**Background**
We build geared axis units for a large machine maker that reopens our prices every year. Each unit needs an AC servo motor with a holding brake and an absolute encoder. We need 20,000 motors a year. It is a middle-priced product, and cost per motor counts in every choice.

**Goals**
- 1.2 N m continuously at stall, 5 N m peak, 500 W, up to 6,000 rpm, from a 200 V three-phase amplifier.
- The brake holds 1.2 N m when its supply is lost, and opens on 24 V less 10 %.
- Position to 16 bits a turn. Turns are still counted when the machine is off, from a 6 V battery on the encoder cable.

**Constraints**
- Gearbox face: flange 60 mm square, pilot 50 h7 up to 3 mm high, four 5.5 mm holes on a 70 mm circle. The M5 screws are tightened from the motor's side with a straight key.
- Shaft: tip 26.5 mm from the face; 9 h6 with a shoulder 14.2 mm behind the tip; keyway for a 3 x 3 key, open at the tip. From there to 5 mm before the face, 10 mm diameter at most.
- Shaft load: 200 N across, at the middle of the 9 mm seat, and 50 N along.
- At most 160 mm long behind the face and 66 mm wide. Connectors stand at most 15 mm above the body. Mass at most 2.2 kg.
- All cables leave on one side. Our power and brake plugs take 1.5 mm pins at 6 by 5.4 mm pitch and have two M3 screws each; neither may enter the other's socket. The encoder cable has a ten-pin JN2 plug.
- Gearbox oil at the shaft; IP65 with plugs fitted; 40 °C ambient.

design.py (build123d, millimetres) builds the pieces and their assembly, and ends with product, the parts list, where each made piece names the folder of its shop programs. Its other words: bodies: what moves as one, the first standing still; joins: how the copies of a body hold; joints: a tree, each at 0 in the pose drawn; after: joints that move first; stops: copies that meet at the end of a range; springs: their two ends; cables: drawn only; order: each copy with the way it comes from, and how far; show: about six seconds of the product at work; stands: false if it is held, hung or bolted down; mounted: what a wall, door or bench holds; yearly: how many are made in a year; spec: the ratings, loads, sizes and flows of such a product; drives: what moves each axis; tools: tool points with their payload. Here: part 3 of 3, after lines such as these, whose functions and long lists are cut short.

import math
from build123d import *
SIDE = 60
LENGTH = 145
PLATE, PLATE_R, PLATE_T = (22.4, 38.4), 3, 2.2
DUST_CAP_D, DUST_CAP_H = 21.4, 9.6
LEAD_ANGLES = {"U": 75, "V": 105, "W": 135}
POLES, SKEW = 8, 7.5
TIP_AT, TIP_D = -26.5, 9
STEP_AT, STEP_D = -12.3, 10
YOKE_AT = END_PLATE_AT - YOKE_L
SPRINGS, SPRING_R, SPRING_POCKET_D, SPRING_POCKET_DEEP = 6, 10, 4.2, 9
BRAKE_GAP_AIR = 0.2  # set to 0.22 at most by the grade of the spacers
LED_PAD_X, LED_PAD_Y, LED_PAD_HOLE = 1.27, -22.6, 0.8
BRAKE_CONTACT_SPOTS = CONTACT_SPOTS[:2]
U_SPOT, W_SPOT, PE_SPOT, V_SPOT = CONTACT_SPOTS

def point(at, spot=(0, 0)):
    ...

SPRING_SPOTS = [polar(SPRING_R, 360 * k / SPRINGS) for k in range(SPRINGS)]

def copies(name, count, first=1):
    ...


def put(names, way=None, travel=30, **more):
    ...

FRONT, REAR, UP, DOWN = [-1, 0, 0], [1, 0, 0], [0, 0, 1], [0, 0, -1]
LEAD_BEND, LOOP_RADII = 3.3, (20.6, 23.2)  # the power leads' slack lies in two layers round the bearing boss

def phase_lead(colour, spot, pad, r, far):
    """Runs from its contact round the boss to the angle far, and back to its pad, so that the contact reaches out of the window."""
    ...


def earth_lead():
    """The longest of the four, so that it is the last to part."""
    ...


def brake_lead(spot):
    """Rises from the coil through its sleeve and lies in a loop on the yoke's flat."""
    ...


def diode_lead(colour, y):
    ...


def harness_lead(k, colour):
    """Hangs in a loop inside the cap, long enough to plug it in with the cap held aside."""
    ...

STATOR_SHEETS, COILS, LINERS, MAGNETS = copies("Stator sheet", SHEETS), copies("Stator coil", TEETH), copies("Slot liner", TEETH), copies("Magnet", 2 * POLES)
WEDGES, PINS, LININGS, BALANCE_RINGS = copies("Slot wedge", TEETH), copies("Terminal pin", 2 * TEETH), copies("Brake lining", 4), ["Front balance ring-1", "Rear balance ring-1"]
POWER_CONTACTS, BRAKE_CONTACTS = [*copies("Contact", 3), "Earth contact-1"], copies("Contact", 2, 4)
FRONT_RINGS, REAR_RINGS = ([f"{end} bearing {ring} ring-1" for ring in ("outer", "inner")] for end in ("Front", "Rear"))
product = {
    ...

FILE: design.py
    "springs": [{"copy": name, "from": ["armature", point(YOKE_AT - BRAKE_GAP_AIR, spot)], "to": ["frame", point(YOKE_AT + SPRING_POCKET_DEEP, spot)]}
                for name, spot in zip(copies("Brake spring", SPRINGS), SPRING_SPOTS)],

    # 0.45 N m/A cold and 0.41 hot: 2.7 to 2.9 A at stall, 14 A peak; 170 V at 6000 rpm and 500 W.
    # The brake's springs press with 80 N on four faces at a radius of 18: it holds 2.0 N m at a friction value of 0.35, and 1.25 at 0.25 with the springs 13% weak.
    # At 21.6 V and 110 C the magnet pulls 150 N across the widest new gap, and still lifts the armature when wear has opened that to 0.32.
    "drives": [{"joint": "shaft", "by": ["Stator coil-1", "Magnet-1"], "rated": 1.2, "peak": 5, "speed": 36000, "brake": True}],
    "tools": [{"on": "Shaft-1", "at": point((TIP_AT + STEP_AT) / 2), "payload_kg": 20}],
    # Rails, all from the amplifier in its cabinet, which also has the fuses, the overload model and the stop circuit: it cuts the phases and the brake's supply, and the springs close the brake.
    #   Motor    3 x 200 V, 2.7 A, 14 A peak   power socket -> red, white and black leads -> connection ring -> terminal pins -> four coils a phase in parallel, star point on the ring
    #   Earth                                  power socket -> green lead -> ring terminal on the front bracket
    #   Brake    24 V, 0.42 A                  brake socket -> two yellow leads through the roof and the yoke's channel -> brake coil
    #   Encoder  5 V, 0.1 A; battery 6 V       encoder socket -> six leads (5 V, 0 V, data, inverted data, battery, shield) -> plug -> board; board -> two leads -> infrared diode
    "cables": [
        phase_lead("red", U_SPOT, LEAD_ANGLES["U"], LOOP_RADII[1], 45), phase_lead("white", V_SPOT, LEAD_ANGLES["V"], LOOP_RADII[1], 135),
        phase_lead("black", W_SPOT, LEAD_ANGLES["W"], LOOP_RADII[0], 152), earth_lead(),
        *[brake_lead(spot) for spot in BRAKE_CONTACT_SPOTS],
        diode_lead("red", -LED_PAD_X), diode_lead("black", LED_PAD_X),  # anode, cathode
        *[harness_lead(k, colour) for k, colour in enumerate(("red", "black", "blue", "white", "orange", "green"))],
    ],
    "order": [
        {"group": "terminals", "steps": [put("Terminal insulator-1"), put(PINS, FRONT, 10)]},  # they come out of the mould as one
        {"group": "stator", "steps": [
            put(STATOR_SHEETS[0]), *[put(name, REAR, 5) for name in STATOR_SHEETS[1:]],
            put(LINERS, REAR, 55), put("@terminals", FRONT, 10), put("End insulator-1", REAR, 10),
            *[put(name, in_place="wound") for name in COILS], put(WEDGES, REAR, 60), put("Connection ring-1", FRONT, 10)]},
        # The finished rotor is balanced in two planes, with a half key in its output keyway, and then magnetised
        {"group": "rotor", "steps": [
            put("Shaft-1"), put("Core key-1", UP, 5), put("Rotor core-1", REAR, 100), put("Rotor core-2", REAR, 75), put(MAGNETS[:POLES], FRONT, 65), put(MAGNETS[POLES:], REAR, 75),
            put(BALANCE_RINGS[0], FRONT, 60), put(BALANCE_RINGS[1], REAR, 50), put("Rotor band-1", in_place="wound"), put("Hub key-1", UP, 5), put("Brake hub-1", REAR, 45)]},
        {"group": "brake coil", "steps": [put("Brake bobbin-1"), put("Brake coil-1", in_place="wound"), put(copies("Lead sleeve", 2), UP, 10)]},
        *[{"group": f"friction disc {k + 1}", "steps": [put(f"Brake disc-{k + 1}"), put(LININGS[2 * k], FRONT, 5), put(LININGS[2 * k + 1], REAR, 5)]} for k in range(2)],
        # The brake is closed over a toothed mandrel, which leaves both discs centred and their teeth in line
        {"group": "brake", "steps": [
            put("Brake yoke-1"), put("@brake coil", FRONT, 15), put(copies("Brake spring", SPRINGS), FRONT, 15), put(copies("Brake spacer", 3), FRONT, 10), put("Brake armature-1", FRONT, 10),
            put("@friction disc 2", FRONT, 10), put("Brake middle plate-1", FRONT, 10), put("@friction disc 1", FRONT, 10), put("Brake plate-1", FRONT, 10), put(copies("Brake plate screw", 3), FRONT, 20),
            put("Dust shield-1", REAR, 10)]},
        {"group": "end plate", "steps": [put("End plate-1"), put("Wave washer-1", FRONT, 15)]},
        # On the bench, in full view: the brake, opened by 24 V on its leads, slides onto the hub; the rear bearing is pressed to its shoulder by the inner ring; the end plate slides over it
        {"group": "rear end", "steps": [put("@rotor"), put("@brake", REAR, 45), put(REAR_RINGS, REAR, 15), put("@end plate", REAR, 15), put(copies("Yoke screw", 3), REAR, 15)]},
        # Seat, bearing and circlip are gauged, and the shim is picked to suit
        {"group": "front end", "steps": [
            put("Front bracket-1"), put("Bearing shim-1", REAR, 30), put(FRONT_RINGS, REAR, 30), put("Bore circlip-1", REAR, 20), put("Lead guard-1", REAR, 20),
            put("Earth terminal-1", REAR, 15), put("Earth washer-1", REAR, 15), put("Earth screw-1", REAR, 20), put("Spigot O-ring-1", REAR, 10)]},
        {"group": "holder", "steps": [put("Encoder holder-1"), put("Infrared diode-1", FRONT, 10)]},
        # The disc is centred by its track under a microscope, within 0.003 of the hub's bore, before the glue is cured
        {"group": "disc", "steps": [put("Disc hub-1"), put("Code disc-1", REAR, 5)]},
        {"group": "board", "steps": [put("Encoder board-1"), put("Detector-1", FRONT, 5), put("Detector mask-1", FRONT, 5), put("Board header-1", REAR, 5)]},
        # The contacts are crimped to their leads, which stand out of the windows when they are latched into the sockets
        {"group": "power socket", "steps": [put("Power socket-1"), put(copies("Threaded insert", 2), UP, 10), put(POWER_CONTACTS, DOWN, 15)]},
        {"group": "brake socket", "steps": [put("Brake socket base-1"), put("Brake socket insert-1", DOWN, 10), put(BRAKE_CONTACTS, DOWN, 15)]},
        {"group": "cap", "steps": [put("Encoder cap-1"), put("Socket O-ring-1", UP, 10), put("Encoder socket-1", UP, 15), put(copies("Encoder socket screw", 4), UP, 20)]},
        # A mandrel on the shaft's tip guides the rotor through the stator; the brake's leads rise as they come under their window
        put("Housing-1"), put("@stator", FRONT, 70), put("@rear end", REAR, 150), put(copies("End plate screw", 4), REAR, 15),
        # The power leads are led through the bracket's window while it is still 15 off; a sleeve through the seal's bore then presses the inner ring home, with the shaft's rear end on an anvil
        put("@front end", FRONT, 60), put(copies("Bracket screw", 4), FRONT, 40), put("Shaft circlip-1", FRONT, 35), put("Shaft seal-1", FRONT, 35),
        put("Socket gasket-1", UP, 10), put("@power socket", UP, 15), put(copies("Power socket screw", 2), UP, 20),
        put("Socket gasket-2", UP, 10), put("@brake socket", UP, 15), put(copies("Socket post", 2), UP, 20),
        # The hub goes on at any angle, and the closed brake holds the shaft against its screw. Then, with the brake open, direct current in the coils draws the rotor to the magnets' zero,
        # and one turn against a master encoder maps what run-out is left; the board stores both
        put("@holder", REAR, 15), put("Hub shim-1", REAR, 10), put("@disc", REAR, 15), put("Hub screw-1", REAR, 15), put("@board", REAR, 10), put(copies("Board screw", 2), REAR, 20), put("Harness plug-1", REAR, 10),
        put("Cap gasket-1", REAR, 25), put("@cap", REAR, 30), put(copies("Cap screw", 4), REAR, 40), put("Dust cap-1", UP, 15),
        put("Code label-1", [0, -1, 0], 10), put("Rating label-1", [0, 1, 0], 10),
    ],
    "show": [{"move": {"brake": BRAKE_GAP_AIR}, "seconds": 0.4}, {"move": {"shaft": 90}, "seconds": 0.8}, {"move": {"shaft": -90}, "seconds": 1},
             {"move": {"shaft": 1080}, "seconds": 3.4}, {"move": {"brake": 0}, "seconds": 0.4}],
    "stands": False,
    "mounted": ["Front bracket-1"],
    "spec": {
        "size": [LENGTH - TIP_AT, SIDE, SIDE + PLATE_T + DUST_CAP_H], "grams": 1900, "volts": 200, "watts": 500, "ip": 65,  # IP 65 with the plugs fitted
        "mates": [["Front bracket-1", "PCD 70"]],
        "loads": [{"on": "Shaft-1", "newtons": 200, "way": DOWN, "at": point((TIP_AT + STEP_AT) / 2)}, {"on": "Shaft-1", "newtons": 50, "way": REAR, "at": point(TIP_AT)},
                  {"joint": "shaft", "newton_metres": 5}],
    },
}
